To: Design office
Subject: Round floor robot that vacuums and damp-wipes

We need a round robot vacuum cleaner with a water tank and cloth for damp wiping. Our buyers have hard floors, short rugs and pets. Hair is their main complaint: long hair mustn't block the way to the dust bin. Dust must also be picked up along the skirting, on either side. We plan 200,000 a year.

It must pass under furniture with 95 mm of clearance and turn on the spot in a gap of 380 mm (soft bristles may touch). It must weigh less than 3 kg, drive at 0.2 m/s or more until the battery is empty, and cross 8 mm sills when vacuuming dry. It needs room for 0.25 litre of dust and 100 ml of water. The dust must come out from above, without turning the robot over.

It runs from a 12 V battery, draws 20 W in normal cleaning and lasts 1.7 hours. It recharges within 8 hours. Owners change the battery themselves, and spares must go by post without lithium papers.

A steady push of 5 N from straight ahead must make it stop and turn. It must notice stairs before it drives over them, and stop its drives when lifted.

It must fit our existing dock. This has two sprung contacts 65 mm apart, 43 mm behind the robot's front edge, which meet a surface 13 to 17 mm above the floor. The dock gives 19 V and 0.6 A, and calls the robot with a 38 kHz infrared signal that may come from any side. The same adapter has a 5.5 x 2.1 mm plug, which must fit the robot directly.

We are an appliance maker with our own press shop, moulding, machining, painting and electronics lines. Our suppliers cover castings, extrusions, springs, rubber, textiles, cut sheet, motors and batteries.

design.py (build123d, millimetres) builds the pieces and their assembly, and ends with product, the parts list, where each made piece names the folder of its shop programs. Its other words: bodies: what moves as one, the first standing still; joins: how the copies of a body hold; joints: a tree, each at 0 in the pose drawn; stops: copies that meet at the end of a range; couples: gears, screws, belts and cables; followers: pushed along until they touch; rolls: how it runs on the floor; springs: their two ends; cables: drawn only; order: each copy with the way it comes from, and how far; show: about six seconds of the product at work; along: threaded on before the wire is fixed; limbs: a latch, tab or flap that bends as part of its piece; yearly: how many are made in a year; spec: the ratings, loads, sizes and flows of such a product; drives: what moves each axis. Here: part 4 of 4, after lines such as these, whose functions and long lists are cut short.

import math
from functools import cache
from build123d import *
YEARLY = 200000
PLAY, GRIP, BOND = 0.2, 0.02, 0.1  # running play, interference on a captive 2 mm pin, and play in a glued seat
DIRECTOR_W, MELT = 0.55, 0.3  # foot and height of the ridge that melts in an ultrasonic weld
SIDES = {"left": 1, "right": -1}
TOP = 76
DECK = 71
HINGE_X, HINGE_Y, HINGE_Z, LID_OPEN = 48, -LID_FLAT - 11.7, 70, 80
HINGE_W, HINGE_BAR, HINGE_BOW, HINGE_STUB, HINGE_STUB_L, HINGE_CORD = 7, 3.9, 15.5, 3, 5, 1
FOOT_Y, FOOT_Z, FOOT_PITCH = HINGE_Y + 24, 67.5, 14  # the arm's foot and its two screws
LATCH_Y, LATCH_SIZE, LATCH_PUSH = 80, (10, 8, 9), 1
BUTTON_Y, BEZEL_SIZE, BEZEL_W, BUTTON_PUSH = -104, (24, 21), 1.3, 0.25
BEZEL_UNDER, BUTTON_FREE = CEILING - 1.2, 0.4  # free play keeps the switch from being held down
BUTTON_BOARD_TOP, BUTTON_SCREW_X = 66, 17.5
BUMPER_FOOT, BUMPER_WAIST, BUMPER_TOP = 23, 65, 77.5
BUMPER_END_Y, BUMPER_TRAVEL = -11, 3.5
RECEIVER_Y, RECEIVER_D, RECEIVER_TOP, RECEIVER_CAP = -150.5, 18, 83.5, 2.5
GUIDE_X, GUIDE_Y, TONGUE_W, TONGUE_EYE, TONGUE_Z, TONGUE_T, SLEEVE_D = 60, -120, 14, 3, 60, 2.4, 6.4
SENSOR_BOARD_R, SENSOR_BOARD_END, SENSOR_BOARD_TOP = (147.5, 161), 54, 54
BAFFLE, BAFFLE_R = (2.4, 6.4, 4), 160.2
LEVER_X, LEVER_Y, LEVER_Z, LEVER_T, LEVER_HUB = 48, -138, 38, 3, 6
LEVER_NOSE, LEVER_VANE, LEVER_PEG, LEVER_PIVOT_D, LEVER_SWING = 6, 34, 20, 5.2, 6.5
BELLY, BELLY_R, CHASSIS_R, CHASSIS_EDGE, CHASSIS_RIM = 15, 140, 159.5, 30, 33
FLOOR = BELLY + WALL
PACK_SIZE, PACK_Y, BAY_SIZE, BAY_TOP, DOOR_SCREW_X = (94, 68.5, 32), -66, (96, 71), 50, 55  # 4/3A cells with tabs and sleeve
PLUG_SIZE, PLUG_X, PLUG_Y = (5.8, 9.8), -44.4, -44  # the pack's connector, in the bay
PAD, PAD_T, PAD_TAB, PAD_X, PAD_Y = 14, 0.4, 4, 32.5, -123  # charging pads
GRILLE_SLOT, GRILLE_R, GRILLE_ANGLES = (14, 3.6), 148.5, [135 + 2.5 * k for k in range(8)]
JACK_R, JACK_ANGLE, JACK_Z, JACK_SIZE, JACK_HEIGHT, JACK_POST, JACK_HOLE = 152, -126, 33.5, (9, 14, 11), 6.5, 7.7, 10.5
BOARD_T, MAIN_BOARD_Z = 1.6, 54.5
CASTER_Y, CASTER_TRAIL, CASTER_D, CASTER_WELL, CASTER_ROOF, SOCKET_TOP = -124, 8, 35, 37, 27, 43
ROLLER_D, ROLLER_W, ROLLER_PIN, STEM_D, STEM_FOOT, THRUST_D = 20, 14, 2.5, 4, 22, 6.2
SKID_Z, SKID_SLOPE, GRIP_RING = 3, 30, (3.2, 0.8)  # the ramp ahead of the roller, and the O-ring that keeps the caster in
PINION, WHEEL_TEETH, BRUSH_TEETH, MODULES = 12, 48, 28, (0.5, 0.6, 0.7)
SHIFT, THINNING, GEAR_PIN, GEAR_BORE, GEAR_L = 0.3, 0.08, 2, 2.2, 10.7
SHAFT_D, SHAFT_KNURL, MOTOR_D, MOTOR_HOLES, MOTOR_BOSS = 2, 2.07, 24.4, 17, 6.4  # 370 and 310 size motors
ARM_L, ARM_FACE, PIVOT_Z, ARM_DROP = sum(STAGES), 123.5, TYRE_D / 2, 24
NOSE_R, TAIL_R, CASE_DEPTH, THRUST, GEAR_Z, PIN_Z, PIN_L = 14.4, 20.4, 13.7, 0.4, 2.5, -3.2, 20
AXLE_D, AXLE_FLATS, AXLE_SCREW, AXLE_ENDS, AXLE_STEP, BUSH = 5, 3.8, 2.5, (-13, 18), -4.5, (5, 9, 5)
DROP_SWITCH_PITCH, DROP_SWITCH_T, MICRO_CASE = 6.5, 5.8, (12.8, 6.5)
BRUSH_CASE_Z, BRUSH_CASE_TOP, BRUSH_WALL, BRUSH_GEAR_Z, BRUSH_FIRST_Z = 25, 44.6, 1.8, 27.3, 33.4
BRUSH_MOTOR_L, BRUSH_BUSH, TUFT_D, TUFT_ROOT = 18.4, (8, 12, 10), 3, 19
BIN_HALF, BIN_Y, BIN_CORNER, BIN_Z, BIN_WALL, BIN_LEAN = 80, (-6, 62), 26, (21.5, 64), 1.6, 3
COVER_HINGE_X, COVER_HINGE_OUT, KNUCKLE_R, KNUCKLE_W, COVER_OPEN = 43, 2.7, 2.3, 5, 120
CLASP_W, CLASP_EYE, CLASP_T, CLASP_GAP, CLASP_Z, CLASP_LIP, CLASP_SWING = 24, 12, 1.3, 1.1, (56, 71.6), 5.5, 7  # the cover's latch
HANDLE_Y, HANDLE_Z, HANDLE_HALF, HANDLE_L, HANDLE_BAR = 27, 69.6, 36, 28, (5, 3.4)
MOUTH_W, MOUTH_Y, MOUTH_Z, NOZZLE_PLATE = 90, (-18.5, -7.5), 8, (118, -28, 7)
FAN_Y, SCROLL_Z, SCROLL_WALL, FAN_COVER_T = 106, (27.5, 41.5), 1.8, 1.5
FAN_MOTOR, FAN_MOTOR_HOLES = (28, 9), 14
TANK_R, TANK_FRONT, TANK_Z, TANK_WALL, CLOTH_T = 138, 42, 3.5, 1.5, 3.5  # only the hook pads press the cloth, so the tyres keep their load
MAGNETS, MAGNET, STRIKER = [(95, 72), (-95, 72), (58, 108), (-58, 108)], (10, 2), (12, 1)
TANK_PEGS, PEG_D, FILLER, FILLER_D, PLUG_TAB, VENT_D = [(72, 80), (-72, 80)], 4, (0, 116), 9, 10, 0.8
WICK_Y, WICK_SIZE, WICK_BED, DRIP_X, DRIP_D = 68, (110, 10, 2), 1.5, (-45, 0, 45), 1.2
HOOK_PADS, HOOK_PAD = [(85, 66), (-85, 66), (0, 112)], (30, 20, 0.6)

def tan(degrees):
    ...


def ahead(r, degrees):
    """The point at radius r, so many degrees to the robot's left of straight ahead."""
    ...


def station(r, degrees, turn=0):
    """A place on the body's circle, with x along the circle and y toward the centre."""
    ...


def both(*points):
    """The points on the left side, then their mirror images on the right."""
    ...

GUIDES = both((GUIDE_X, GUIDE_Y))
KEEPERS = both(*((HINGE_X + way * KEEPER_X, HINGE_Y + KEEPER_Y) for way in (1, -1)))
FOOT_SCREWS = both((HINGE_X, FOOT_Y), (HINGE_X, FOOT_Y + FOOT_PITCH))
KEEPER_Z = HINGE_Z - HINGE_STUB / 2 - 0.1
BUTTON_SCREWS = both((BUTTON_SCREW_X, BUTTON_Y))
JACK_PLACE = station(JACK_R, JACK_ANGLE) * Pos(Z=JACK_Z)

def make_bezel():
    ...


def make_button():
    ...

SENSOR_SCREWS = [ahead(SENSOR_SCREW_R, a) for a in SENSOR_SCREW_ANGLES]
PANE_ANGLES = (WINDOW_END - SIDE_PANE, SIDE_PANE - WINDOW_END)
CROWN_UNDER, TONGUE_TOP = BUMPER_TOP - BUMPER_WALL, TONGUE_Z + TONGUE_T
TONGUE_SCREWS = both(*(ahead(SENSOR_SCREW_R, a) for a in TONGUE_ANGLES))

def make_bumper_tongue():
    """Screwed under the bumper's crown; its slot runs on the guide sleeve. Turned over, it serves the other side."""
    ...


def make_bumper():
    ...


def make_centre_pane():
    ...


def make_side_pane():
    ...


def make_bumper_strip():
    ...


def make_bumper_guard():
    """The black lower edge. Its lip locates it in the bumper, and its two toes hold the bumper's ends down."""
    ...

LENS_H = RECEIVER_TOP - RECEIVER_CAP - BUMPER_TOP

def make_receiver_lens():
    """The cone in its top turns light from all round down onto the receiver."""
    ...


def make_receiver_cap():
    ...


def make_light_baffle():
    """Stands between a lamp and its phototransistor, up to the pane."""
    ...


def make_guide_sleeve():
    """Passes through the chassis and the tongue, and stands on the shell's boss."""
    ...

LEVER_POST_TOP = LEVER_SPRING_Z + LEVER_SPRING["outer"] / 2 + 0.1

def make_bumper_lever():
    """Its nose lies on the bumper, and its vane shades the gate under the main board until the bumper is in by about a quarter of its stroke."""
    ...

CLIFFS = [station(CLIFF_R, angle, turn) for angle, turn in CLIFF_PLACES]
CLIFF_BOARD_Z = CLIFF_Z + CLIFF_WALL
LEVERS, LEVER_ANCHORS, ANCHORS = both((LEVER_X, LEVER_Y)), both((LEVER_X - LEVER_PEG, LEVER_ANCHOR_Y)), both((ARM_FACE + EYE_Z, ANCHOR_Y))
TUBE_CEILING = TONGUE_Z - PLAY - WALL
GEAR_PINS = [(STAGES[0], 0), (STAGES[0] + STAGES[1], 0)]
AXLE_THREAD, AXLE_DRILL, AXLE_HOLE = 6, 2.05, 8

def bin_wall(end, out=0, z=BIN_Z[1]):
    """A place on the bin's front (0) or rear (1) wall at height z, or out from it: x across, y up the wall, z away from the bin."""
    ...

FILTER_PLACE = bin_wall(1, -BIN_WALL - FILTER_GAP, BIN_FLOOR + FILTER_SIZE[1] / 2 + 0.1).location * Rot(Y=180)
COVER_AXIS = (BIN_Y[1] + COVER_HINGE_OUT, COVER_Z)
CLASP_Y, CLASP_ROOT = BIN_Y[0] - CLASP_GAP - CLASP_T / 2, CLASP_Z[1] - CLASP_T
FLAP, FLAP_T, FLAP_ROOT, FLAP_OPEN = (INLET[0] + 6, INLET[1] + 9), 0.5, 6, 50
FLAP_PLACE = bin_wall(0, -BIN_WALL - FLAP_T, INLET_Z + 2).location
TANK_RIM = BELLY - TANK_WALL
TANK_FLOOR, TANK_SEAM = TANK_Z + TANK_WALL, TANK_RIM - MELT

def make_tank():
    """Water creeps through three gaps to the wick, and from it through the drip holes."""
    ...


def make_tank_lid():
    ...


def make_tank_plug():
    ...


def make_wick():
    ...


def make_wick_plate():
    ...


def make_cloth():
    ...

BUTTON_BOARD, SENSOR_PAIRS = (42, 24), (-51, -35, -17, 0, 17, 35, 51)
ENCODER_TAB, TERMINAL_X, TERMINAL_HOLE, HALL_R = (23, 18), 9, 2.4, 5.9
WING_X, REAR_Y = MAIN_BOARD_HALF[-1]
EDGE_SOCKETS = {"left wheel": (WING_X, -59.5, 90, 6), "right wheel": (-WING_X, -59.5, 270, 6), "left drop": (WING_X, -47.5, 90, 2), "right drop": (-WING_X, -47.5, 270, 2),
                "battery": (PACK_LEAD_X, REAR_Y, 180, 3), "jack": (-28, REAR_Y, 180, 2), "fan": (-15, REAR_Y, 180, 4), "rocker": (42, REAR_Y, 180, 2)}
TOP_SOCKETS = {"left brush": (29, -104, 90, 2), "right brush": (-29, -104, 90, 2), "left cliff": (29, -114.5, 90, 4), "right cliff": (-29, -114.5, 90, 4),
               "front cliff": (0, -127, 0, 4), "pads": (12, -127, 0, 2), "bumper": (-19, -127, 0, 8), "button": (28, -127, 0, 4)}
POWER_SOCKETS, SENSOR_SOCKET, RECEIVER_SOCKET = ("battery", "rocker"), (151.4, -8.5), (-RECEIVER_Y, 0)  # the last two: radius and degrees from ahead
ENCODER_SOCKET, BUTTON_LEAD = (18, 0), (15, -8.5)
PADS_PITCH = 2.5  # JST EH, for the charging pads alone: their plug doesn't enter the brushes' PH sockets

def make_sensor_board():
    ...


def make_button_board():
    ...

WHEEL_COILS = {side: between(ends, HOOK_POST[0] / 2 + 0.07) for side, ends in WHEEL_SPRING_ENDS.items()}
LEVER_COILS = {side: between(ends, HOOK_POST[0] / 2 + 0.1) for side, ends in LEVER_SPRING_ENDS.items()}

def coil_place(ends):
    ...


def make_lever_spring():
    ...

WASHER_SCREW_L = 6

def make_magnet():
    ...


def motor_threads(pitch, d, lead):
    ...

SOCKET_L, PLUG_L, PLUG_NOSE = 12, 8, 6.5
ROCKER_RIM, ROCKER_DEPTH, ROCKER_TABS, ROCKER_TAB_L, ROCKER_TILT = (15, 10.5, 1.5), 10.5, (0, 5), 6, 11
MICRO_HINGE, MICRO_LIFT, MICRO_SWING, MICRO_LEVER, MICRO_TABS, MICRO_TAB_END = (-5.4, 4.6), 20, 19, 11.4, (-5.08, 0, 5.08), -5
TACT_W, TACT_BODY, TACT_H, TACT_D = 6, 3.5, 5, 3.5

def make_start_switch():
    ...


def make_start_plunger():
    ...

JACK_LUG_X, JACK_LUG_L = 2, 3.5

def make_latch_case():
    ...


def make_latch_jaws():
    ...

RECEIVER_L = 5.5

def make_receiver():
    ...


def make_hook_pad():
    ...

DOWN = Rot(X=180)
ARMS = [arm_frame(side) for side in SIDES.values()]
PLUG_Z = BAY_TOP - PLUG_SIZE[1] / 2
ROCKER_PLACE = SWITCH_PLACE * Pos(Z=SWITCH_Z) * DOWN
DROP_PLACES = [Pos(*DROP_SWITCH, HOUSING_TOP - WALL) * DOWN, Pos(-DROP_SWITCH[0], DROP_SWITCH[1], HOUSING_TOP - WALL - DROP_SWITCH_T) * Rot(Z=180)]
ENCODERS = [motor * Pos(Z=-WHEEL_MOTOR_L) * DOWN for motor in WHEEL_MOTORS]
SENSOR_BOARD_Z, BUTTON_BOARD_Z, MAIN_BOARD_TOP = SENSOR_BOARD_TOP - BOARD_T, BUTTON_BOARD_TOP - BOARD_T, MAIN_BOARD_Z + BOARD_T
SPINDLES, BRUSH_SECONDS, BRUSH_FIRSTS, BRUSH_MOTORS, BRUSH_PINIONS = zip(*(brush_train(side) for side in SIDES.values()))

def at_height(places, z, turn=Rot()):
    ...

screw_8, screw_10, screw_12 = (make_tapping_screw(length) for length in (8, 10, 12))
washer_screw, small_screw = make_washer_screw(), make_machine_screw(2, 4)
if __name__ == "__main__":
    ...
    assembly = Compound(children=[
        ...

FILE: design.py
        *[place * screw_10 for place in at_height(FOOT_SCREWS, FOOT_Z - HINGE_BAR, DOWN)],  # Hinge arm screw
        *[place * washer_screw for place in at_height(KEEPERS, KEEPER_Z, DOWN)],  # Cradle screw
        Pos(0, LATCH_Y, DECK) * make_latch_case(),  # Latch case-1
        Pos(0, LATCH_Y, DECK) * make_latch_jaws(),  # Latch jaws-1
        Pos(Y=BUTTON_Y) * make_bezel(),  # Bezel-1
        Pos(Y=BUTTON_Y) * make_button(),  # Button-1
        Pos(0, BUTTON_Y, BUTTON_BOARD_Z) * make_button_board(),  # Button board-1
        Pos(0, BUTTON_Y, BUTTON_BOARD_TOP) * make_start_switch(),  # Start switch-1
        Pos(0, BUTTON_Y, BUTTON_BOARD_TOP) * make_start_plunger(),  # Start plunger-1
        *[place * screw_8 for place in at_height(BUTTON_SCREWS, BUTTON_BOARD_Z, DOWN)],  # Button board screw

        Pos() * make_bumper(),  # Bumper-1
        Pos() * make_centre_pane(),  # Centre pane-1
        *[Rot(Z=angle) * make_side_pane() for angle in PANE_ANGLES],  # Side pane
        Pos() * make_bumper_strip(),  # Bumper strip-1
        Pos() * make_bumper_guard(),  # Bumper guard-1
        Pos(0, RECEIVER_Y, BUMPER_TOP) * make_receiver_lens(),  # Receiver lens-1
        Pos(0, RECEIVER_Y, BUMPER_TOP + LENS_H) * make_receiver_cap(),  # Receiver cap-1
        Pos(0, RECEIVER_Y, BUMPER_TOP) * make_receiver(),  # Infrared receiver-1
        Pos(*GUIDES[0], TONGUE_Z) * make_bumper_tongue(),  # Bumper tongue-1
        Pos(*GUIDES[1], TONGUE_TOP) * Rot(Y=180) * make_bumper_tongue(),  # Bumper tongue-2
        *[place * screw_8 for place in at_height(TONGUE_SCREWS, TONGUE_Z, DOWN)],  # Tongue screw
        Pos(Z=SENSOR_BOARD_Z) * make_sensor_board(),  # Sensor board-1
        *[station(BAFFLE_R, angle) * Pos(Z=SENSOR_BOARD_TOP) * make_light_baffle() for angle in SENSOR_PAIRS],  # Light baffle
        *[place * screw_8 for place in at_height(SENSOR_SCREWS, SENSOR_BOARD_Z, DOWN)],  # Sensor board screw
        *[place * make_guide_sleeve() for place in at_height(GUIDES, TUBE_CEILING)],  # Guide sleeve
        *[place * screw_12 for place in at_height(GUIDES, TUBE_CEILING - 1.2, DOWN)],  # Guide screw
        *[Pos(side * LEVER_X, LEVER_Y, LEVER_Z) * Rot(Z=90 - 90 * side) * make_bumper_lever() for side in SIDES.values()],  # Bumper lever
        *[place * washer_screw for place in at_height(LEVERS, LEVER_Z + LEVER_HUB + PLAY)],  # Lever screw
        *[coil_place(ends) * make_lever_spring() for ends in LEVER_COILS.values()],  # Lever spring
        *[place * washer_screw for place in at_height(both((LEVER_X - LEVER_PEG, LEVER_Y)) + LEVER_ANCHORS, LEVER_POST_TOP)],  # Lever spring screw

        Pos() * make_tank(),  # Tank-1
        Pos() * make_tank_lid(),  # Tank lid-1
        *[place * make_magnet() for place in at_height(MAGNETS, BELLY - MAGNET[1])],  # Tank magnet
        Pos(*FILLER, TANK_RIM) * make_tank_plug(),  # Tank plug-1
        Pos(0, WICK_Y, TANK_FLOOR) * make_wick(),  # Wick-1
        Pos(0, WICK_Y, TANK_FLOOR + WICK_BED + MELT) * make_wick_plate(),  # Wick plate-1
        *[place * make_hook_pad() for place in at_height(HOOK_PADS, TANK_Z)],  # Hook pad
        Pos() * make_cloth(),  # Mop cloth-1
    ])


# ---------------------------------------------------------------- the product


def made(folder, material, finish, **more):
    return {"folder": folder, "material": material, "finish": finish, **more}


def unit(name, material, finish, grams, **more):
    return {"bought": name, "material": material, "finish": finish, "grams": grams, **more}


def copies(name, first, last=None):
    """Copies 1 to first, or first to last."""
    return [f"{name}-{k}" for k in (range(first, last + 1) if last else range(1, first + 1))]


def put(names, way, travel):
    return {"put": [names] if isinstance(names, str) else names, "from": [round(v, 5) for v in way], "travel": travel}


def group(name, first, *steps):
    return {"group": name, "steps": [{"put": [first]}, *steps]}


def hinge(name, on, at, axis, **more):
    return {"name": name, "type": "hinge", "on": on, "moves": name, "at": list(at), "axis": list(axis), **more}


def slide(name, on, at, axis, travel, **more):
    return {"range": [0, travel], **hinge(name, on, at, axis, **more), "type": "slide"}


def point(place, *local):
    return tuple((place * Pos(*local)).position)


WHITE, BLACK, GREY, ROSE_GOLD, NATURAL = "#e6eef0 plastic", "black plastic", "dark grey plastic", "#b8907f paint", "#ece8dc plastic"
POM, UP, BELOW, AHEAD, BEHIND = "acetal (POM)", (0, 0, 1), (0, 0, -1), (0, -1, 0), (0, 1, 0)
WHEEL_MOTOR = "brushed DC motor RF-370, knurled shaft and rear shaft, 12 V 3 W, 5600 rpm, stall 18 mN m at 1 A"
BRUSH_MOTOR_UNIT = "brushed DC motor RF-310, knurled shaft, 12 V 1 W, 6600 rpm, stall 6 mN m at 0.4 A"
FAN_MOTOR_UNIT = "brushless fan motor 28 x 9 with built-in driver, knurled shaft, 12 V 12 W, 13000 rpm"
ROCKER_UNIT = "snap-in rocker switch KCD11, 1-pole, 3 A"
MICRO_UNIT = "lever microswitch D2F-L, 30 V 1 A"
TACT_UNIT, LATCH_UNIT = "tact switch PTS645, 6 x 6 x 5, 12 V 50 mA, 1.6 N", "miniature push-push latch 10 x 8, snap-in"
WASHER_SCREW = unit("washer-head tapping screw 2.6 x 6", "steel", "zinc steel", 0.6, threads=[{"male": True, "d": 2.6, "pitch": -1.17, "from": [0, 0, 0], "to": [0, 0, -WASHER_SCREW_L]}])

pieces = {
    "Chassis": made("chassis", "ABS", BLACK),
    "Battery door": made("battery_door", "ABS", BLACK),
    "Pack cushion": made("pack_cushion", "foam", "black foam"),
    "Charging pad": made("charging_pad", "brass C260", "nickel", set=True),
    "Striker": made("striker", "galvanised steel DX51D", "zinc steel"),
    "Cliff cover": made("cliff_cover", "PC", "clear"),
    "Caster carrier": made("caster_carrier", POM, BLACK),
    "Caster stem": made("caster_stem", "cold-heading steel C10C", "zinc steel"),
    "Caster roller": made("caster_roller", "PA6", NATURAL),
    "Roller pin": made("roller_pin", "cold-heading steel C10C", "zinc steel"),
    "Left gearcase": made("left_gearcase", "PC-ABS", GREY),
    "Right gearcase": made("right_gearcase", "PC-ABS", GREY),
    "Gearcase cover": made("gearcase_cover", "PC-ABS", GREY),
    **{f"{drive} {name}": made(folder, material, NATURAL) for drive in ("Wheel", "Brush")
       for name, folder, material in (("pinion", "motor_pinion", POM), ("first gear", "first_gear", "PA6"), ("second gear", "second_gear", POM))},
    "Axle gear": made("axle_gear", "PA6", NATURAL),
    "Axle": made("axle", "free-cutting steel 11SMnPb30", "nickel", threads=[{"male": False, "d": AXLE_SCREW, "pitch": 0.45, "from": [0, 0, AXLE_ENDS[0]], "to": [0, 0, AXLE_ENDS[0] + AXLE_THREAD]}]),
    "Wheel hub": made("wheel_hub", "ABS", "grey plastic"),
    "Tyre": made("tyre", "TPE", "black rubber"),
    "Wheel spring": made("wheel_spring", "spring steel", "steel"),
    "Left wheel housing": made("left_wheel_housing", "ABS", BLACK),
    "Right wheel housing": made("right_wheel_housing", "ABS", BLACK),
    **{f"{side} brush {part}": made(f"{side.lower()}_brush_{part}", "ABS", GREY) for side in ("Left", "Right") for part in ("case", "cover")},
    "Brush gear": made("brush_gear", "PA6", NATURAL),
    "Felt washer": made("felt_washer", "felt", "grey felt"),
    "Brush hub": made("brush_hub", "TPU", "black rubber"),
    "Nozzle": made("nozzle", "ABS", BLACK),
    "Scraper": made("scraper", "TPE", "grey rubber"),
    "Scraper clamp": made("scraper_clamp", "stainless steel 304", "stainless steel"),
    **{f"{port} gasket": made(f"{port.lower()}_gasket", "foam", "black foam") for port in ("Inlet", "Outlet", "Eye", "Rim", "Filter")},
    "Bin": made("bin", "ABS", "clear"),
    "Bin cover": made("bin_cover", "ABS", "clear"),
    "Bin handle": made("bin_handle", "ABS", WHITE),
    "Inlet flap": made("inlet_flap", "rubber", "grey rubber"),
    "Filter frame": made("filter_frame", "ABS", WHITE),
    "Filter mesh": made("filter_mesh", "fabric", "white fabric"),
    "Duct": made("duct", "ABS", BLACK),
    "Fan cover": made("fan_cover", "ABS", GREY),
    "Scroll": made("scroll", "ABS", GREY),
    "Impeller": made("impeller", "PA6-GF30", BLACK),
    "Impeller shroud": made("shroud", "PA6-GF30", BLACK),
    "Upper shell": made("upper_shell", "ABS", WHITE),
    "Top plate": made("top_plate", "PET", ROSE_GOLD),
    "Lid trim": made("lid_trim", "ABS", "silver paint"),
    "Lid": made("lid", "ABS", WHITE),
    "Lid skin": made("lid_skin", "PET", ROSE_GOLD),
    "Hinge arm": made("hinge_arm", "PA6-GF30", BLACK),
    "Bezel": made("bezel", "PC", "#c4bcc4 plastic"),
    "Button": made("button", "PC", "#c08a78 plastic"),
    "Bumper": made("bumper", "ABS", WHITE),
    "Centre pane": made("centre_pane", "PC", "#17130f plastic"),
    "Side pane": made("side_pane", "PC", "#17130f plastic"),
    "Bumper strip": made("bumper_strip", "TPU", "black rubber"),
    "Bumper guard": made("bumper_guard", "ABS", BLACK),
    "Receiver lens": made("receiver_lens", "PC", "clear"),
    "Receiver cap": made("receiver_cap", "ABS", WHITE),
    "Light baffle": made("light_baffle", "foam", "black foam"),
    "Bumper tongue": made("bumper_tongue", POM, NATURAL),
    "Guide sleeve": made("guide_sleeve", POM, NATURAL),
    "Bumper lever": made("bumper_lever", POM, BLACK),
    "Lever spring": made("lever_spring", "spring steel", "steel"),
    "Tank": made("tank", "ABS", "#7fa9c9 plastic"),
    "Tank lid": made("tank_lid", "ABS", "#7fa9c9 plastic"),
    "Tank plug": made("tank_plug", "silicone", "grey rubber"),
    "Wick": made("wick", "felt", "white felt"),
    "Wick plate": made("wick_plate", "ABS", "#7fa9c9 plastic"),
    "Mop cloth": made("cloth", "fabric", "#9db8cf fabric"),
    **{f"{name} board": made(f"{name.lower()}_board", "FR4", "green plastic") for name in ("Main", "Sensor", "Button", "Cliff", "Encoder")},

    "Battery": unit("NiMH battery pack 12 V 3.3 Ah, ten 4/3A cells, with thermistor and resettable fuse", "steel", "green plastic", 540),
    **{f"Pack {half}": unit("wire-to-wire connector pair, 3-pole, keyed, 2.5 mm pitch, 3 A", "pa66", BLACK, 0.6) for half in ("socket", "plug")},
    "Friction ring": {"bought": f"ORING {HINGE_STUB}x{HINGE_CORD}"},
    "Wheel motor": unit(WHEEL_MOTOR, "steel", "zinc steel", 49, threads=motor_threads(MOTOR_HOLES, 3, 0.5)),
    "Wheel rotor": unit(WHEEL_MOTOR, "steel", "steel", 1.1),
    "Brush motor": unit(BRUSH_MOTOR_UNIT, "steel", "zinc steel", 27, threads=motor_threads(MOTOR_HOLES, 2, 0.4)),
    "Brush rotor": unit(BRUSH_MOTOR_UNIT, "steel", "steel", 0.65),
    "Fan motor": unit(FAN_MOTOR_UNIT, "steel", "zinc steel", 24, threads=motor_threads(FAN_MOTOR_HOLES, 2, 0.4)),
    "Fan rotor": unit(FAN_MOTOR_UNIT, "steel", "steel", 0.45),
    "Encoder disc": unit("multipole encoder magnet disc 14 x 3, bore 2, 8 poles", "plastic-bonded ferrite", BLACK, 1.6),
    "Power switch": unit(ROCKER_UNIT, "pa66", BLACK, 1.4),
    "Power rocker": unit(ROCKER_UNIT, "pa66", "red plastic", 0.5),
    "Drop switch": unit(MICRO_UNIT, "pbt", BLACK, 0.5),
    "Drop switch lever": unit(MICRO_UNIT, "stainless steel 301", "stainless steel", 0.1),
    "Start switch": unit(TACT_UNIT, "pa6", BLACK, 0.25),
    "Start plunger": unit(TACT_UNIT, "pom", "grey plastic", 0.03),
    "Latch case": unit(LATCH_UNIT, "pom", BLACK, 0.8),
    "Latch jaws": unit(LATCH_UNIT, "pom", "grey plastic", 0.2),
    "Charging jack": unit("DC barrel socket 5.5 x 2.1 with solder lugs, 24 V 2.5 A", "pbt", BLACK, 1.6),
    "Light gate": unit("slotted infrared photo interrupter ITR9608, 5 mm gap", "pbt", BLACK, 0.7),
    "Infrared receiver": unit("infrared receiver module 38 kHz, 3.3 V, top view, in 8 mm holder", "epoxy", BLACK, 0.5),
    "Axle bush": unit("sintered bronze bush 5 x 9 x 5", "sintered bronze SINT-A50, oil-soaked", "bronze", 1.45),
    "Brush bush": unit("sintered bronze bush 8 x 12 x 10", "sintered bronze SINT-A50, oil-soaked", "bronze", 4.2),
    "Fan grommet": unit("rubber grommet for an 8 mm hole, 8 x 5, 1.5 mm panel", "rubber", "black rubber", 0.5, flexible=True),
    "Pleated filter": unit("pleated filter paper pack 77 x 34 x 12, 30 pleats, class E11", "paper", "white paper", 4),
    "Tuft": unit("nylon bristle tuft 3 x 54, filaments 0.2", "nylon bristle", BLACK, 0.4, flexible=True),
    "Hook pad": unit("self-adhesive hook tape 30 x 20", "nylon fabric", "white fabric", 0.3),
    **{f"{name} pin": unit("grooved pin 2 x 8, round head, steel, ISO 8746", "mild steel", "zinc steel", 0.25) for name in ("Handle", "Cover")},
    "Tank magnet": {"bought": "MAGNET 10x2"},
    "Caster ring": {"bought": f"ORING {GRIP_RING[0]}x{GRIP_RING[1]}"},
    **{name: {"bought": f"ISO2338 {GEAR_PIN}x{PIN_L}"} for name in ("Wheel gear pin", "Brush gear pin")},
    # The machine screws come with a patch of thread-locker, which isn't drawn
    **{f"{name} screw": {"bought": f"ISO7045 {size}"} for name, size in (("Wheel motor", "M3x4"), ("Wheel", "M2.5x6"), ("Brush motor", "M2x3"), ("Fan motor", "M2x4"))},
    **{f"{name} screw": {"bought": "TAPPING 2.6x8"} for name in ("Door", "Cliff", "Main board", "Gearcase", "Housing", "Brush", "Nozzle", "Duct", "Button board", "Sensor board", "Tongue")},
    **{f"{name} screw": {"bought": "TAPPING 2.6x10"} for name in ("Brush case", "Scraper", "Shell", "Hinge arm")},
    "Guide screw": {"bought": "TAPPING 2.6x12"},
    **{f"{name} screw": WASHER_SCREW for name in ("Jack", "Horn", "Anchor", "Fan", "Cradle", "Lever", "Lever spring")},
}

BAFFLES = copies("Light baffle", len(SENSOR_PAIRS))
bodies = {
    "chassis": ["Chassis-1"],
    "caster": ["Caster carrier-1", "Caster stem-1", "Caster ring-1", "Roller pin-1"],
    "roller": ["Caster roller-1"],
    "fan": ["Fan rotor-1", "Impeller-1", "Impeller shroud-1"],
    "bumper": ["Bumper-1", "Centre pane-1", *copies("Side pane", 2), "Bumper strip-1", "Bumper guard-1", "Receiver lens-1", "Receiver cap-1", "Infrared receiver-1",
               *copies("Bumper tongue", 2), *copies("Tongue screw", 4), "Sensor board-1", *copies("Sensor board screw", 4), *BAFFLES],
    "lid": ["Lid-1", "Lid skin-1", *copies("Hinge arm", 2), *copies("Hinge arm screw", 4), *copies("Friction ring", 4)],
    "latch": ["Latch jaws-1"],
    "button": ["Button-1"],
    "start switch": ["Start plunger-1"],
    "rocker": ["Power rocker-1"],
    "bin": ["Bin-1", *copies("Cover pin", 2), "Inlet flap-1"],
    "bin cover": ["Bin cover-1", *copies("Handle pin", 2), "Rim gasket-1"],
    "filter": ["Filter frame-1", "Filter mesh-1", "Pleated filter-1", "Filter gasket-1"],
    "handle": ["Bin handle-1"],
    "cloth": ["Mop cloth-1"],
}
# The welds are ultrasonic. Their halves are drawn as they lie under the horn, on the tip of the director, and close up by its height
joins = [  # foam and film are glued by their own adhesive backing
    *[[pad, "Chassis-1", "stake"] for pad in copies("Charging pad", 2)],  # the tabs are folded over, not upset
    *[[cushion, "Battery door-1", "glue"] for cushion in copies("Pack cushion", 2)],
    *[[baffle, "Sensor board-1", "glue"] for baffle in BAFFLES],
    *[[striker, "Chassis-1", "glue"] for striker in copies("Striker", 4)],
    *[[magnet, "Tank lid-1", "glue"] for magnet in copies("Tank magnet", 4)],
    *[[*pair, "magnet"] for pair in zip(copies("Tank magnet", 4), copies("Striker", 4))],
    *[[pad, "Tank-1", "glue"] for pad in copies("Hook pad", 3)],
    *[[gate, "Main board-1", "solder"] for gate in copies("Light gate", 2)],
    *[[pane, "Bumper-1", "glue"] for pane in ("Centre pane-1", *copies("Side pane", 2), "Bumper strip-1")],
    *[[pin, "Bin cover-1", "press"] for pin in copies("Handle pin", 2)],
    *[[pin, "Bin-1", "press"] for pin in copies("Cover pin", 2)],
    ["Power switch-1", "Chassis-1", "snap"], ["Caster stem-1", "Caster carrier-1", "press"], ["Roller pin-1", "Caster carrier-1", "press"],
    ["Inlet gasket-1", "Nozzle-1", "glue"], ["Outlet gasket-1", "Duct-1", "glue"], ["Eye gasket-1", "Fan cover-1", "glue"],
    ["Rim gasket-1", "Bin cover-1", "glue"], ["Filter gasket-1", "Filter frame-1", "glue"], ["Pack socket-1", "Chassis-1", "glue"],
    ["Inlet flap-1", "Bin-1", "glue"], ["Filter mesh-1", "Filter frame-1", "glue"], ["Pleated filter-1", "Filter frame-1", "glue"],
    ["Fan cover-1", "Scroll-1", "weld"], ["Impeller shroud-1", "Impeller-1", "weld"], ["Impeller-1", "Fan rotor-1", "press"],
    ["Top plate-1", "Upper shell-1", "glue"], ["Lid skin-1", "Lid-1", "glue"], ["Lid trim-1", "Upper shell-1", "glue"], ["Latch case-1", "Upper shell-1", "snap"],
    ["Bezel-1", "Upper shell-1", "glue"], ["Start switch-1", "Button board-1", "solder"],
    ["Bumper guard-1", "Bumper-1", "weld"], ["Receiver lens-1", "Bumper-1", "glue"], ["Receiver cap-1", "Receiver lens-1", "glue"], ["Infrared receiver-1", "Receiver lens-1", "glue"],
    ["Tank lid-1", "Tank-1", "weld"], ["Wick plate-1", "Tank-1", "weld"], ["Tank plug-1", "Tank lid-1", "press"],
]
BIN_LIFT = TOP - BIN_Z[0] + 5
BIN_OUT = {"lid": LID_OPEN, "bin": BIN_LIFT}
LID_PUSH = round(math.degrees(LATCH_PUSH / (LATCH_Y - HINGE_Y)), 2)
joints = [
    hinge("caster", "chassis", (0, CASTER_Y, CASTER_ROOF), UP),
    hinge("roller", "caster", (0, CASTER_Y + CASTER_TRAIL, ROLLER_D / 2), (1, 0, 0)),
    hinge("fan", "chassis", (0, FAN_Y, SCROLL_Z[0]), BELOW),
    slide("bumper", "chassis", (0, GUIDE_Y, TONGUE_Z), BEHIND, BUMPER_TRAVEL),
    hinge("lid", "chassis", (0, HINGE_Y, HINGE_Z), (1, 0, 0), range=[-LID_PUSH, LID_OPEN], holds_by=["Friction ring-1", "Upper shell-1"]),
    slide("latch", "chassis", (0, LATCH_Y, DECK), BELOW, LATCH_PUSH),
    slide("button", "chassis", (0, BUTTON_Y, TOP), BELOW, BUTTON_PUSH, range=[-BUTTON_FREE, BUTTON_PUSH]),
    slide("start switch", "chassis", (0, BUTTON_Y, BUTTON_BOARD_TOP + TACT_H), BELOW, BUTTON_PUSH),
    hinge("rocker", "chassis", point(ROCKER_PLACE, 0, 0, ROCKER_RIM[2] / 2), -ROCKER_PLACE.y_axis.direction, range=[0, 2 * ROCKER_TILT]),
    slide("bin", "chassis", (0, HANDLE_Y, BIN_Z[0]), UP, BIN_LIFT, comes_out=True, after={"lid": LID_OPEN}, holds_by="hand"),
    hinge("bin cover", "bin", (0, *COVER_AXIS), (-1, 0, 0), range=[0, COVER_OPEN], after={**BIN_OUT, "bin latch": CLASP_SWING}, holds_by=["Bin cover-1", "Bin-1"]),
    slide("filter", "bin", FILTER_PLACE.position, FILTER_PLACE.y_axis.direction, BIN_Z[1] - BIN_Z[0], comes_out=True,
          after={**BIN_OUT, "bin latch": CLASP_SWING, "bin cover": COVER_OPEN}, holds_by=["Filter gasket-1", "Bin-1"]),
    hinge("handle", "bin cover", (0, HANDLE_Y, HANDLE_Z), (1, 0, 0), range=[0, 180], after={"lid": LID_OPEN}, holds_by="hand"),
    slide("cloth", "chassis", (0, WICK_Y, TANK_Z), BELOW, 10, loose=True),  # it clings to the hook tape, and is peeled off
]
stops = [{"joint": "bumper", "at": at, "between": ["Bumper tongue-1", "Guide sleeve-1"]} for at in (0, BUMPER_TRAVEL)]
stops += [{"joint": "lid", "at": LID_OPEN, "between": ["Hinge arm-1", "Upper shell-1"]}, {"joint": "bin cover", "at": COVER_OPEN, "between": ["Bin cover-1", "Bin-1"]}]
followers = [{"joint": "start switch", "between": ["Start plunger-1", "Button-1"], "toward": -1}, {"joint": "latch", "between": ["Latch jaws-1", "Lid-1"], "toward": -1}]
drives = [{"joint": "fan", "by": ["Fan motor-1", "Fan rotor-1"], "rated": 0.006, "peak": 0.012, "speed": 78000}]
couples, springs, modules = [], [], []

for k, (name, side) in enumerate(SIDES.items()):
    n, Name, arm, out, inward = k + 1, name.capitalize(), ARMS[k], (side, 0, 0), (-side, 0, 0)
    one = lambda *names: [f"{piece}-{n}" for piece in names]
    some = lambda piece, count: copies(piece, k * count + 1, n * count)
    case, housing, brush_case, brush_cover = (f"{Name} {piece}-1" for piece in ("gearcase", "wheel housing", "brush case", "brush cover"))
    bushes, tufts = some("Axle bush", 2), some("Tuft", 3)
    bodies |= {
        f"{name} arm": [case, *one("Gearcase cover", "Wheel motor", "Encoder board", "Horn screw"), *bushes, *some("Gearcase screw", 4), *some("Wheel gear pin", 2), *some("Wheel motor screw", 2)],
        f"{name} wheel": one("Axle", "Axle gear", "Wheel hub", "Tyre", "Wheel screw"),
        f"{name} wheel second": one("Wheel second gear"),
        f"{name} wheel first": one("Wheel first gear"),
        f"{name} wheel rotor": one("Wheel rotor", "Wheel pinion", "Encoder disc"),
        f"{name} brush": [*one("Brush gear", "Brush hub", "Brush screw", "Felt washer"), *tufts],
        f"{name} brush second": one("Brush second gear"),
        f"{name} brush first": one("Brush first gear"),
        f"{name} brush rotor": one("Brush rotor", "Brush pinion"),
        f"{name} lever": one("Bumper lever", "Lever spring screw"),
        f"{name} drop switch": one("Drop switch lever"),
    }
    joins += [
        [bushes[0], case, "press"], [bushes[1], *one("Gearcase cover"), "press"], [*one("Encoder board", "Wheel motor"), "solder"], [*one("Tyre", "Wheel hub"), "overmould"],
        [*one("Drop switch"), housing, "snap"], [*one("Brush bush"), brush_case, "press"],
        *[[*one(*pair), "press"] for pair in (("Axle gear", "Axle"), ("Wheel pinion", "Wheel rotor"), ("Brush pinion", "Brush rotor"))], [*one("Encoder disc", "Wheel rotor"), "glue"],
        *[[pin, case, "press"] for pin in some("Wheel gear pin", 2)], *[[pin, brush_case, "press"] for pin in some("Brush gear pin", 2)],
        *[[*one("Brush hub"), tuft, "overmould"] for tuft in tufts],
    ]
    joints += [
        hinge(f"{name} arm", "chassis", arm.position, (-1, 0, 0), range=[0, ARM_DROP], lifted=True),
        hinge(f"{name} lever", "chassis", (side * LEVER_X, LEVER_Y, LEVER_Z), (0, 0, side), range=[0, LEVER_SWING]),
        hinge(f"{name} drop switch", "chassis", point(DROP_PLACES[k], *MICRO_HINGE, DROP_SWITCH_T / 2), -DROP_PLACES[k].z_axis.direction, range=[0, MICRO_SWING]),
    ]
    wheel_axes = [point(arm, x, 0, GEAR_Z) for x in (ARM_L, GEAR_PINS[1][0], GEAR_PINS[0][0], 0)]
    brush_axes = [point(SPINDLES[k], 0, 0, BRUSH_GEAR_Z), BRUSH_SECONDS[k].position, BRUSH_FIRSTS[k].position, BRUSH_MOTORS[k].position]
    for drive, on, axes, axis, last, count, rating in (
            ("wheel", f"{name} arm", wheel_axes, (1, 0, 0), "Axle gear", WHEEL_TEETH, {"rated": 0.1, "peak": 0.3, "speed": 480}),
            ("brush", "chassis", brush_axes, (0, 0, -side), "Brush gear", BRUSH_TEETH, {"rated": 0.025, "peak": 0.08, "speed": 900})):
        train = [f"{name} {drive}{stage}" for stage in ("", " second", " first", " rotor")]
        gears = one(last, *(f"{drive.capitalize()} {gear}" for gear in ("second gear", "first gear", "pinion")))
        joints += [hinge(shaft, on, at, axis) for shaft, at in zip(train, axes)]
        couples += [{"follows": train[i + 1], "drive": train[i], "ratio": -(WHEEL_TEETH if i else count) / PINION, "between": [gears[i + 1], gears[i]]} for i in range(3)]
        drives.append({"joint": train[0], "by": one(f"{drive.capitalize()} motor", f"{drive.capitalize()} rotor"), **rating})
    stops += [{"joint": f"{name} arm", "at": 0, "between": [case, housing]}, {"joint": f"{name} arm", "at": ARM_DROP, "between": [case, "Chassis-1"]}]
    followers += [{"joint": f"{name} lever", "between": [*one("Bumper lever"), "Bumper-1"], "toward": -1},
                  {"joint": f"{name} drop switch", "between": [*one("Drop switch lever"), case], "toward": -1}]
    # Each spring has a hook at both ends, which lies round its post; the coils alone are drawn
    springs += [{"copy": f"{piece}-{n}", "from": [f"{name} {body}", list(ends[side][0])], "to": ["chassis", list(ends[side][1])]}
                for piece, body, ends in (("Wheel spring", "arm", WHEEL_COILS), ("Lever spring", "lever", LEVER_COILS))]
    modules += [
        group(f"{name} wheel motor", *one("Wheel motor"), put(one("Wheel rotor"), out, 50), put(one("Encoder board"), inward, 12), put(one("Encoder disc"), inward, 8)),
        group(f"{name} axle", *one("Axle"), put(one("Axle gear"), inward, 30)),
        group(f"{name} gearcase cover", *one("Gearcase cover"), put(bushes[1], inward, 8)),
        group(f"{name} wheel", *one("Wheel hub"), {"put": one("Tyre"), "in_place": "poured"}),  # it is injected round the hub
        group(f"{name} arm", case, put([bushes[0], *some("Wheel gear pin", 2)], out, 20), put(f"@{name} wheel motor", inward, 36), put(some("Wheel motor screw", 2), out, 20),
              put(one("Wheel pinion"), out, 15), put(one("Wheel first gear"), out, 18), put(f"@{name} axle", out, 30), put(one("Wheel second gear"), out, 18),
              put(f"@{name} gearcase cover", out, 10), put(some("Gearcase screw", 4), out, 12), put(f"@{name} wheel", inward, 25), put(one("Wheel screw"), inward, 12),
              put(one("Horn screw"), out, 10)),
        put(f"@{name} arm", UP, 75),
        group(f"{name} housing", housing, put(one("Drop switch", "Drop switch lever"), BELOW, 40)),
        put(f"@{name} housing", UP, 40), put(some("Housing screw", 3), UP, 45), put(one("Wheel spring"), UP, 15), put(one("Anchor screw"), UP, 15),
        group(f"{name} brush case", brush_case, put([*some("Brush gear pin", 2), *one("Brush bush")], UP, 30)),
        put(f"@{name} brush case", UP, 55), put(one("Brush gear"), UP, 60), put(one("Brush second gear"), UP, 45), put(one("Brush first gear"), UP, 40),
        group(f"{name} brush cover", brush_cover, put(one("Brush motor", "Brush rotor"), UP, 22), put(some("Brush motor screw", 2), BELOW, 12), put(one("Brush pinion"), BELOW, 10)),
        put(f"@{name} brush cover", UP, 35), put(some("Brush case screw", 3), UP, 35),
        group(f"{name} brush", *one("Brush hub"), *[put(tuft, (SPINDLES[k] * Rot(Z=120 * i)).x_axis.direction, 12) for i, tuft in enumerate(tufts)]),  # the hub is moulded round them
        put(one("Felt washer"), BELOW, 10), put(f"@{name} brush", BELOW, 15), put(one("Brush screw"), BELOW, 15),
    ]

order = [
    {"put": ["Chassis-1"]},
    put(copies("Charging pad", 2), BELOW, 10), put(copies("Striker", 4), BELOW, 5), put(["Power switch-1", "Power rocker-1"], BELOW, 35),
    put("Charging jack-1", UP, 40), put(copies("Jack screw", 2), UP, 30),
    group("caster", "Caster carrier-1", put("Caster stem-1", BELOW, 40), put("Caster roller-1", BELOW, 20), put("Roller pin-1", (-1, 0, 0), 30),
          put("Caster ring-1", UP, 8)),
    put("@caster", BELOW, 35),
    put("Nozzle-1", BELOW, 60), put(copies("Nozzle screw", 2), BELOW, 15), put("Inlet gasket-1", BEHIND, 8),
    put("Scraper-1", BELOW, 10), put("Scraper clamp-1", BELOW, 15), put(copies("Scraper screw", 3), BELOW, 22),
    put(copies("Cliff cover", 6), UP, 45), put(copies("Cliff board", 3), UP, 40), put(copies("Cliff screw", 3), UP, 45),
    *modules,
    group("impeller", "Impeller-1", put("Impeller shroud-1", UP, 5)),
    group("duct", "Duct-1", put("Outlet gasket-1", AHEAD, 5)),
    group("fan", "Scroll-1", put(["Fan motor-1", "Fan rotor-1"], BELOW, 15), put(copies("Fan motor screw", 2), UP, 18), put("@impeller", UP, 15), put("Fan cover-1", UP, 8),
          put([*copies("Fan grommet", 3), "Eye gasket-1"], UP, 15), put("@duct", UP, 15), put(copies("Duct screw", 2), UP, 25)),
    put("@fan", UP, 55), put(copies("Fan screw", 3), UP, 35),
    put(copies("Bumper lever", 2), UP, 35), put(copies("Lever screw", 2), UP, 35), put(copies("Lever spring", 2), UP, 35), put(copies("Lever spring screw", 4), UP, 30),
    group("main board", "Main board-1", put(copies("Light gate", 2), BELOW, 5)),
    put("@main board", UP, 30), put(copies("Main board screw", 4), UP, 25),
    group("filter", "Filter frame-1", put("Filter mesh-1", -FILTER_PLACE.z_axis.direction, 12), put("Pleated filter-1", -FILTER_PLACE.z_axis.direction, 8),
          put("Filter gasket-1", -FILTER_PLACE.z_axis.direction, 5)),
    group("bin cover", "Bin cover-1", put("Rim gasket-1", BELOW, 15), put("Bin handle-1", UP, 8), put("Handle pin-1", (1, 0, 0), 12), put("Handle pin-2", (-1, 0, 0), 12)),
    group("bin", "Bin-1", put("Inlet flap-1", BEHIND, 8), put("@filter", bin_wall(1).y_dir, 45), put("@bin cover", UP, 15),
          put("Cover pin-1", (1, 0, 0), 12), put("Cover pin-2", (-1, 0, 0), 12)),
    put("@bin", UP, 55),
    group("lid", "Lid-1", put("Lid skin-1", UP, 5)),
    *[group(f"hinge {n}", f"Hinge arm-{n}", put(f"Friction ring-{2 * n - 1}", (1, 0, 0), 8), put(f"Friction ring-{2 * n}", (-1, 0, 0), 8)) for n in (1, 2)],
    group("button board", "Button board-1", put(["Start switch-1", "Start plunger-1"], UP, 5)),
    group("top", "Upper shell-1", put("Lid trim-1", UP, 8), put("Top plate-1", UP, 5), put(["Latch case-1", "Latch jaws-1"], UP, 18), put("Bezel-1", BELOW, 15), put("Button-1", BELOW, 15),
          put("@button board", BELOW, 15), put(copies("Button board screw", 2), BELOW, 15), put("@lid", UP, 10), put("@hinge 1", BELOW, 15), put("@hinge 2", BELOW, 15),
          put([*copies("Hinge arm screw", 4), *copies("Cradle screw", 4)], BELOW, 20)),
    put("@top", UP, 50), put(copies("Shell screw", 4), BELOW, 60),  # the button's lead is plugged in while the top is 90 up
    group("receiver", "Receiver lens-1", put("Receiver cap-1", UP, 5), put("Infrared receiver-1", BELOW, 6)),
    group("sensor board", "Sensor board-1", put(BAFFLES, UP, 5)),
    group("bumper", "Bumper-1", put("Centre pane-1", AHEAD, 10), *[put(pane, (*ahead(1, angle), 0), 10) for pane, angle in zip(copies("Side pane", 2), PANE_ANGLES)],
          put("Bumper strip-1", AHEAD, 150), put("@receiver", UP, 10), put(copies("Bumper tongue", 2), BELOW, 42), put(copies("Tongue screw", 4), BELOW, 46),
          put("@sensor board", BELOW, 38), put(copies("Sensor board screw", 4), BELOW, 40), put("Bumper guard-1", BELOW, 5)),
    put("@bumper", AHEAD, 160), put(copies("Guide sleeve", 2), BELOW, 55), put(copies("Guide screw", 2), BELOW, 60),  # its lead is plugged in while it stands 70 ahead
    group("door", "Battery door-1", put(copies("Pack cushion", 2), UP, 5)),
    put("Pack socket-1", BELOW, 45), put("Pack plug-1", AHEAD, 10), put("Battery-1", BELOW, 50), put("@door", BELOW, 18), put(copies("Door screw", 2), BELOW, 25),
    group("tank", "Tank-1", put("Wick-1", UP, 12), put("Wick plate-1", UP, 10), put("Tank lid-1", UP, 6), put([*copies("Tank magnet", 4), "Tank plug-1"], UP, 10), put(copies("Hook pad", 3), BELOW, 5)),
    put("@tank", BELOW, 20), put("Mop cloth-1", BELOW, 5),
]


def lead(d, colour, *corners, first="chassis", last="chassis"):
    """A wire along straight runs with round bends. It starts on the first body, and its last bend lies on the last."""
    corners = [Vector(corner) for corner in corners]
    ways = [(b - a).normalized() for a, b in zip(corners, corners[1:])]
    through = [(first, corners[0], ways[0])]
    for k, (corner, before, after) in enumerate(zip(corners[1:], ways, ways[1:]), 2):
        run, body = 3.4 * d * tan(before.get_angle(after) / 2), last if k == len(ways) else first
        through += [(body, corner - before * run, before), (body, corner + after * run, after)]
    through.append((last, corners[-1], ways[-1]))
    return {"d": d, "finish": f"{colour} plastic", "through": [[body, [round(v, 2) for v in at], [round(v, 3) for v in way]] for body, at, way in through]}

def carried(pitch, corners):
    """How far neighbouring wires lie apart at each corner, if they start with this pitch and aren't twisted."""
    ways = [(b - a).normalized() for a, b in zip(corners, corners[1:])]
    pitches = [pitch]
    for before, after in zip(ways, ways[1:]):
        mitre = before + after
        pitches.append(pitch - before * (pitch.dot(mitre) / before.dot(mitre)))
        pitch -= mitre * (2 * pitch.dot(mitre) / mitre.dot(mitre))
    return pitches + [pitch]


def harness(cores, d, pitches, *corners, colours=None, **ends):
    """Wires side by side, pin 1 to pin 1. The pitches at the first and at the last corner point from pin 1 to pin 2."""
    corners = [Vector(corner) for corner in corners]
    start, end = carried(Vector(pitches[0]), corners), carried(Vector(pitches[1]), corners[::-1])[::-1]
    shares = [min(max((k - 1) / max(len(corners) - 3, 1), 0), 1) for k in range(len(corners))]
    return [lead(d, colour, *(corner + (a * (1 - share) + b * share) * (k - (cores - 1) / 2) for corner, a, b, share in zip(corners, start, end, shares)), **ends)
            for k, colour in enumerate(colours or COLOURS[:cores])]


def loom(cores, d, *corners, **ends):
    """Wires side by side, with a pitch of their own at each corner (place, pitch)."""
    return [lead(d, colour, *(Vector(at) + Vector(pitch) * (k - (cores - 1) / 2) for at, pitch in corners), **ends) for k, colour in enumerate(COLOURS[:cores])]


def edge(name, across=0, out=0):
    """A point in the mouth of an edge socket, or out in front of it."""
    x, y, turn, _ = EDGE_SOCKETS[name]
    return point(Pos(x, y, MAIN_BOARD_TOP + 2.5) * Rot(Z=turn), across, -out if out else 3)


def upright(name, across=0, z=MAIN_BOARD_TOP):
    """A point in an upright socket, or above it."""
    x, y, turn, _ = TOP_SOCKETS[name]
    return point(Pos(x, y, z) * Rot(Z=turn), across, 0)


COLOURS, PAIR = ("red", "black", "yellow", "white", "blue", "green", "orange", "grey"), ((-1, "red"), (1, "black"))
PACK_COLOURS = ("red", "yellow", "black")  # plus, thermistor, minus
OVER, ROW_X, ROW_Y = 68.5, Vector(2, 0, 0), Vector(0, 2, 0)  # height of the front harnesses, and pitches of plugs
LOOP_Y, LOOP_Z = PACK_Y - 31, 35.6  # the slack of the pack's leads
SLACK_X, SLACK_Y, SLACK_Z = 75, (-127, -135.5), 66.8  # service loops of the bumper's and the button's leads, over the tongues
LEAD_START, SENSOR_PLUG = (BUTTON_LEAD[0], BUTTON_Y + BUTTON_LEAD[1]), ahead(*SENSOR_SOCKET)
cables = [
    *[lead(1.2, colour, (PLUG_X + 1.2, PACK_Y + 6 * k, LOOP_Z), (PLUG_X - 0.8 - 1.3 * k, LOOP_Y, LOOP_Z), (PLUG_X - 0.8 - 1.3 * k, LOOP_Y, PLUG_Z), (PLUG_X, PLUG_Y - PLUG_L, PLUG_Z + 2.5 * k))
      for k, colour in zip((-1, 0, 1), PACK_COLOURS)],  # a loop lets the pack come out before it is unplugged
    *harness(3, 1.3, ((0, 0, 2.5), (-2.5, 0, 0)), (PLUG_X, PLUG_Y + SOCKET_L, PLUG_Z), (PLUG_X, REAR_Y + 11, PLUG_Z), edge("battery", 0, 11), edge("battery"), colours=PACK_COLOURS),
    *[lead(1.5, "red", point(ROCKER_PLACE, tab, 0, -ROCKER_DEPTH - ROCKER_TAB_L), point(ROCKER_PLACE, tab, 0, -28 - k), (92, 60, 59 + k), (92, -17, 59 + k),
           edge("rocker", 1.25 * k, 17 + k), edge("rocker", 1.25 * k)) for k, tab in zip((-1, 1), ROCKER_TABS)],
    *[lead(1.3, colour, point(JACK_PLACE, k * JACK_LUG_X, JACK_SIZE[1] / 2 + JACK_LUG_L, JACK_HEIGHT), point(JACK_PLACE, k * JACK_LUG_X, 22, JACK_HEIGHT), (-95, 56, 62 + k), (-95, -21, 62 + k),
           (-42, -21, 62 + k), edge("jack", k, 11), edge("jack", k)) for k, colour in PAIR],
    *harness(4, 1.1, ((0, 1.2, 0), -ROW_X), (-FAN_MOTOR[0] / 2, FAN_Y, 22), (-52, FAN_Y - 8, 22), (-89, 52, 30), (-89, 25, 56), (-89, -15, 56), (-50, -15, 65), edge("fan", 0, 16), edge("fan")),
    *harness(4, 0.8, ((0.9, 0, 0), ROW_X), point(CLIFFS[0], 0, 0, CLIFF_BOARD_Z + BOARD_T), point(CLIFFS[0], 0, 0, 47), (0, LEVER_Y - 2, 47), (0, LEVER_Y - 2, OVER), upright("front cliff", 0, OVER), upright("front cliff")),
    *loom(4, 0.8, ((*LEAD_START, BUTTON_BOARD_TOP), ROW_X), ((*LEAD_START, SLACK_Z + 3), ROW_X), ((LEAD_START[0], SLACK_Y[1], SLACK_Z), (0, 0, -0.9)),
          ((SLACK_X, SLACK_Y[1], SLACK_Z), (0, 0, -0.9)), ((SLACK_X, SLACK_Y[0], SLACK_Z), (0, 0, -0.9)), (upright("button", 0, SLACK_Z), (2, 0, -0.9)), (upright("button"), ROW_X)),
    *loom(8, 0.9, (upright("bumper"), ROW_X), (upright("bumper", 0, SLACK_Z), (2, 0, 0.95)), *(((-SLACK_X, y, SLACK_Z), (0, 0, 0.95)) for y in SLACK_Y),
          ((SENSOR_PLUG[0] - 22, SLACK_Y[1], SLACK_Z), (0, 0, 0.95)), ((*SENSOR_PLUG, SLACK_Z), (-2, 0, 0.95)), ((*SENSOR_PLUG, SENSOR_BOARD_TOP), -ROW_X), last="bumper"),
    *harness(3, 0.9, (-ROW_X, -ROW_X), (0, RECEIVER_Y, BUMPER_TOP - RECEIVER_L), (0, RECEIVER_Y, SENSOR_BOARD_TOP), first="bumper", last="bumper"),
]
for k, (name, side) in enumerate(SIDES.items()):
    socket, tab, cliff = point(ENCODERS[k], *ENCODER_SOCKET, BOARD_T), side * (PAD_X - PAD / 2 + 1.8), CLIFFS[k + 1]
    cables += [
        *harness(6, 1.1, (ROW_Y * side, ENCODERS[k].y_axis.direction * -1.5), edge(f"{name} wheel"), edge(f"{name} wheel", 0, 10), (*edge(f"{name} wheel", 0, 10)[:2], socket[2]),
                 (side * (WING_X + 10), *socket[1:]), socket, last=f"{name} arm"),
        *harness(4, 0.8, (cliff.x_axis.direction * 1.25, ROW_Y), point(cliff, 0, 0, CLIFF_BOARD_Z + BOARD_T), point(cliff, 0, 0, 46), (side * 108, -90, 56), (side * 80, -109, OVER),
                 (side * 50, -112, OVER), upright(f"{name} cliff", 0, OVER), upright(f"{name} cliff")),
        lead(1.3, PAIR[1 - k][1], (tab, PAD_Y, FLOOR + PAD_T), (tab, PAD_Y, 33), (side * 8, -132, 34), (side * 3, LEVER_Y + 1, 44), (side * 3, LEVER_Y + 1, OVER - 1.5),
             upright("pads", side * PADS_PITCH / 2, OVER - 1.5), upright("pads", side * PADS_PITCH / 2)),
    ]
    for i, colour in PAIR:
        terminal, tag = point(BRUSH_MOTORS[k], 0, -i * side * TERMINAL_X, -BRUSH_MOTOR_L - 2), point(DROP_PLACES[k], MICRO_TABS[(i + 1) // 2], MICRO_TAB_END, DROP_SWITCH_T / 2)
        y = TOP_SOCKETS[f"{name} brush"][1] + i
        cables += [
            lead(1.1, colour, terminal, (terminal[0] - 6 * side, y, terminal[2]), upright(f"{name} brush", i, terminal[2]), upright(f"{name} brush", i)),
            lead(0.9, "blue", tag, (tag[0], tag[1] + 4.6 + 0.6 * i, tag[2]), (side * 82, tag[1] + 4.6 + 0.6 * i, tag[2]), edge(f"{name} drop", i, 10), edge(f"{name} drop", i)),
        ]

product = {
    "name": "Round robot vacuum and mop",
    "yearly": YEARLY,
    "pieces": pieces,
    "bodies": bodies,
    "joins": joins,
    "joints": joints,
    "stops": stops,
    "couples": couples,
    "followers": followers,
    "springs": springs,
    "limbs": [{"name": "flap", "of": "Inlet flap-1", "box": [[-FLAP[0], -FLAP[1], -1], [FLAP[0], FLAP_ROOT, 1]], "at": list(point(FLAP_PLACE, 0, FLAP_ROOT, 0)), "axis": [1, 0, 0], "range": [0, FLAP_OPEN]},
              {"name": "bin latch", "of": "Bin cover-1", "box": [[-CLASP_W, BIN_Y[0] - CLASP_LIP - 1, CLASP_Z[0] - 1], [CLASP_W, BIN_Y[0] - CLASP_GAP / 2, CLASP_ROOT - 0.1]],
               "at": [0, CLASP_Y, CLASP_ROOT], "axis": [-1, 0, 0], "range": [0, CLASP_SWING]}],
    "drives": drives,
    "rolls": {"along": list(AHEAD), "wheels": [["left wheel", "Tyre-1"], ["right wheel", "Tyre-2"], ["roller", "Caster roller-1"]]},
    # Supply: 12 V, 3 A from the NiMH pack by three leads (plus, thermistor, minus), through the fuse and the rocker switch, which cuts all drives.
    # Charging: 19 V, 0.6 A from the jack or the two pads, through a diode each, to a step-down stage that holds 0.6 A and at most 16.5 V. It feeds the pack's
    # side of the rocker switch; the controller enables it, and ends the charge by the pack's voltage, its thermistor or time.
    # Logic: 3.3 V, 0.05 A and 0.3 A in lamp pulses, from a step-down converter fed by the 12 V rail or the charger's inlet, so that a flat pack is charged too.
    # It shuts off under 9.7 V, and with it all drives and sensors: the pack then gives less than 0.1 mA.
    # Wheel motors: an H-bridge each, which limits them to 0.4 A (0.3 N m at the wheel); six cores to the encoder board carry the motor, 3.3 V and both Hall signals.
    # Brush motors (0.4 A stalled; the controller cuts them at 0.2 A): a low-side MOSFET with shunt and flywheel diode each, two leads.
    # Fan (1 A, 2 A peak): its own driver behind a high-side MOSFET, four cores with speed input and tacho.
    # Drop switches: two leads each to inputs that stop all drives. Cliff boards and button board: four cores each. Sensor board: eight cores; the receiver plugs into it.
    # The two light gates of the bumper sit on the main board. There are no brakes: the H-bridges short the wheel motors.
    "cables": cables,
    "order": order,
    "show": [
        {"move": {"button": BUTTON_PUSH}, "seconds": 0.3},
        {"move": {"button": 0, "roll": 450, "left brush": 1440, "right brush": 1440, "fan": 7200, "flap": FLAP_OPEN}, "seconds": 1.8, "steady": True},
        {"move": {"bumper": BUMPER_TRAVEL}, "seconds": 0.3},
        {"move": {"bumper": 0, "roll": 250, "caster": 180, "left brush": 2160, "right brush": 2160, "fan": 10800}, "seconds": 1, "steady": True},
        {"move": {"flap": 0, "lid": -LID_PUSH}, "seconds": 0.2},
        {"move": {"lid": LID_OPEN}, "seconds": 0.9},
        {"move": {"handle": 90}, "seconds": 0.4},
        {"move": {"bin": BIN_LIFT}, "seconds": 0.9},
        {"move": {"bin latch": CLASP_SWING, "handle": 0}, "seconds": 0.3},
        {"move": {"bin cover": COVER_OPEN}, "seconds": 0.6},
    ],
    "spec": {"size": [332, 329, RECEIVER_TOP], "volts": 12, "watts": 20, "run_hours": 1.7,
             "grams": 2300,  # an estimate
             "flows": [{"of": "air", "in": [0, sum(MOUTH_Y) / 2, MOUTH_Z + 1], "out": [*ahead(GRILLE_R, GRILLE_ANGLES[3]), BELLY + 8], "open": {"flap": FLAP_OPEN}},
                       {"of": "water", "in": [0, FILLER[1] - 20, TANK_FLOOR + 2], "out": [DRIP_X[1], WICK_Y, TANK_Z + 0.7]}]},
}
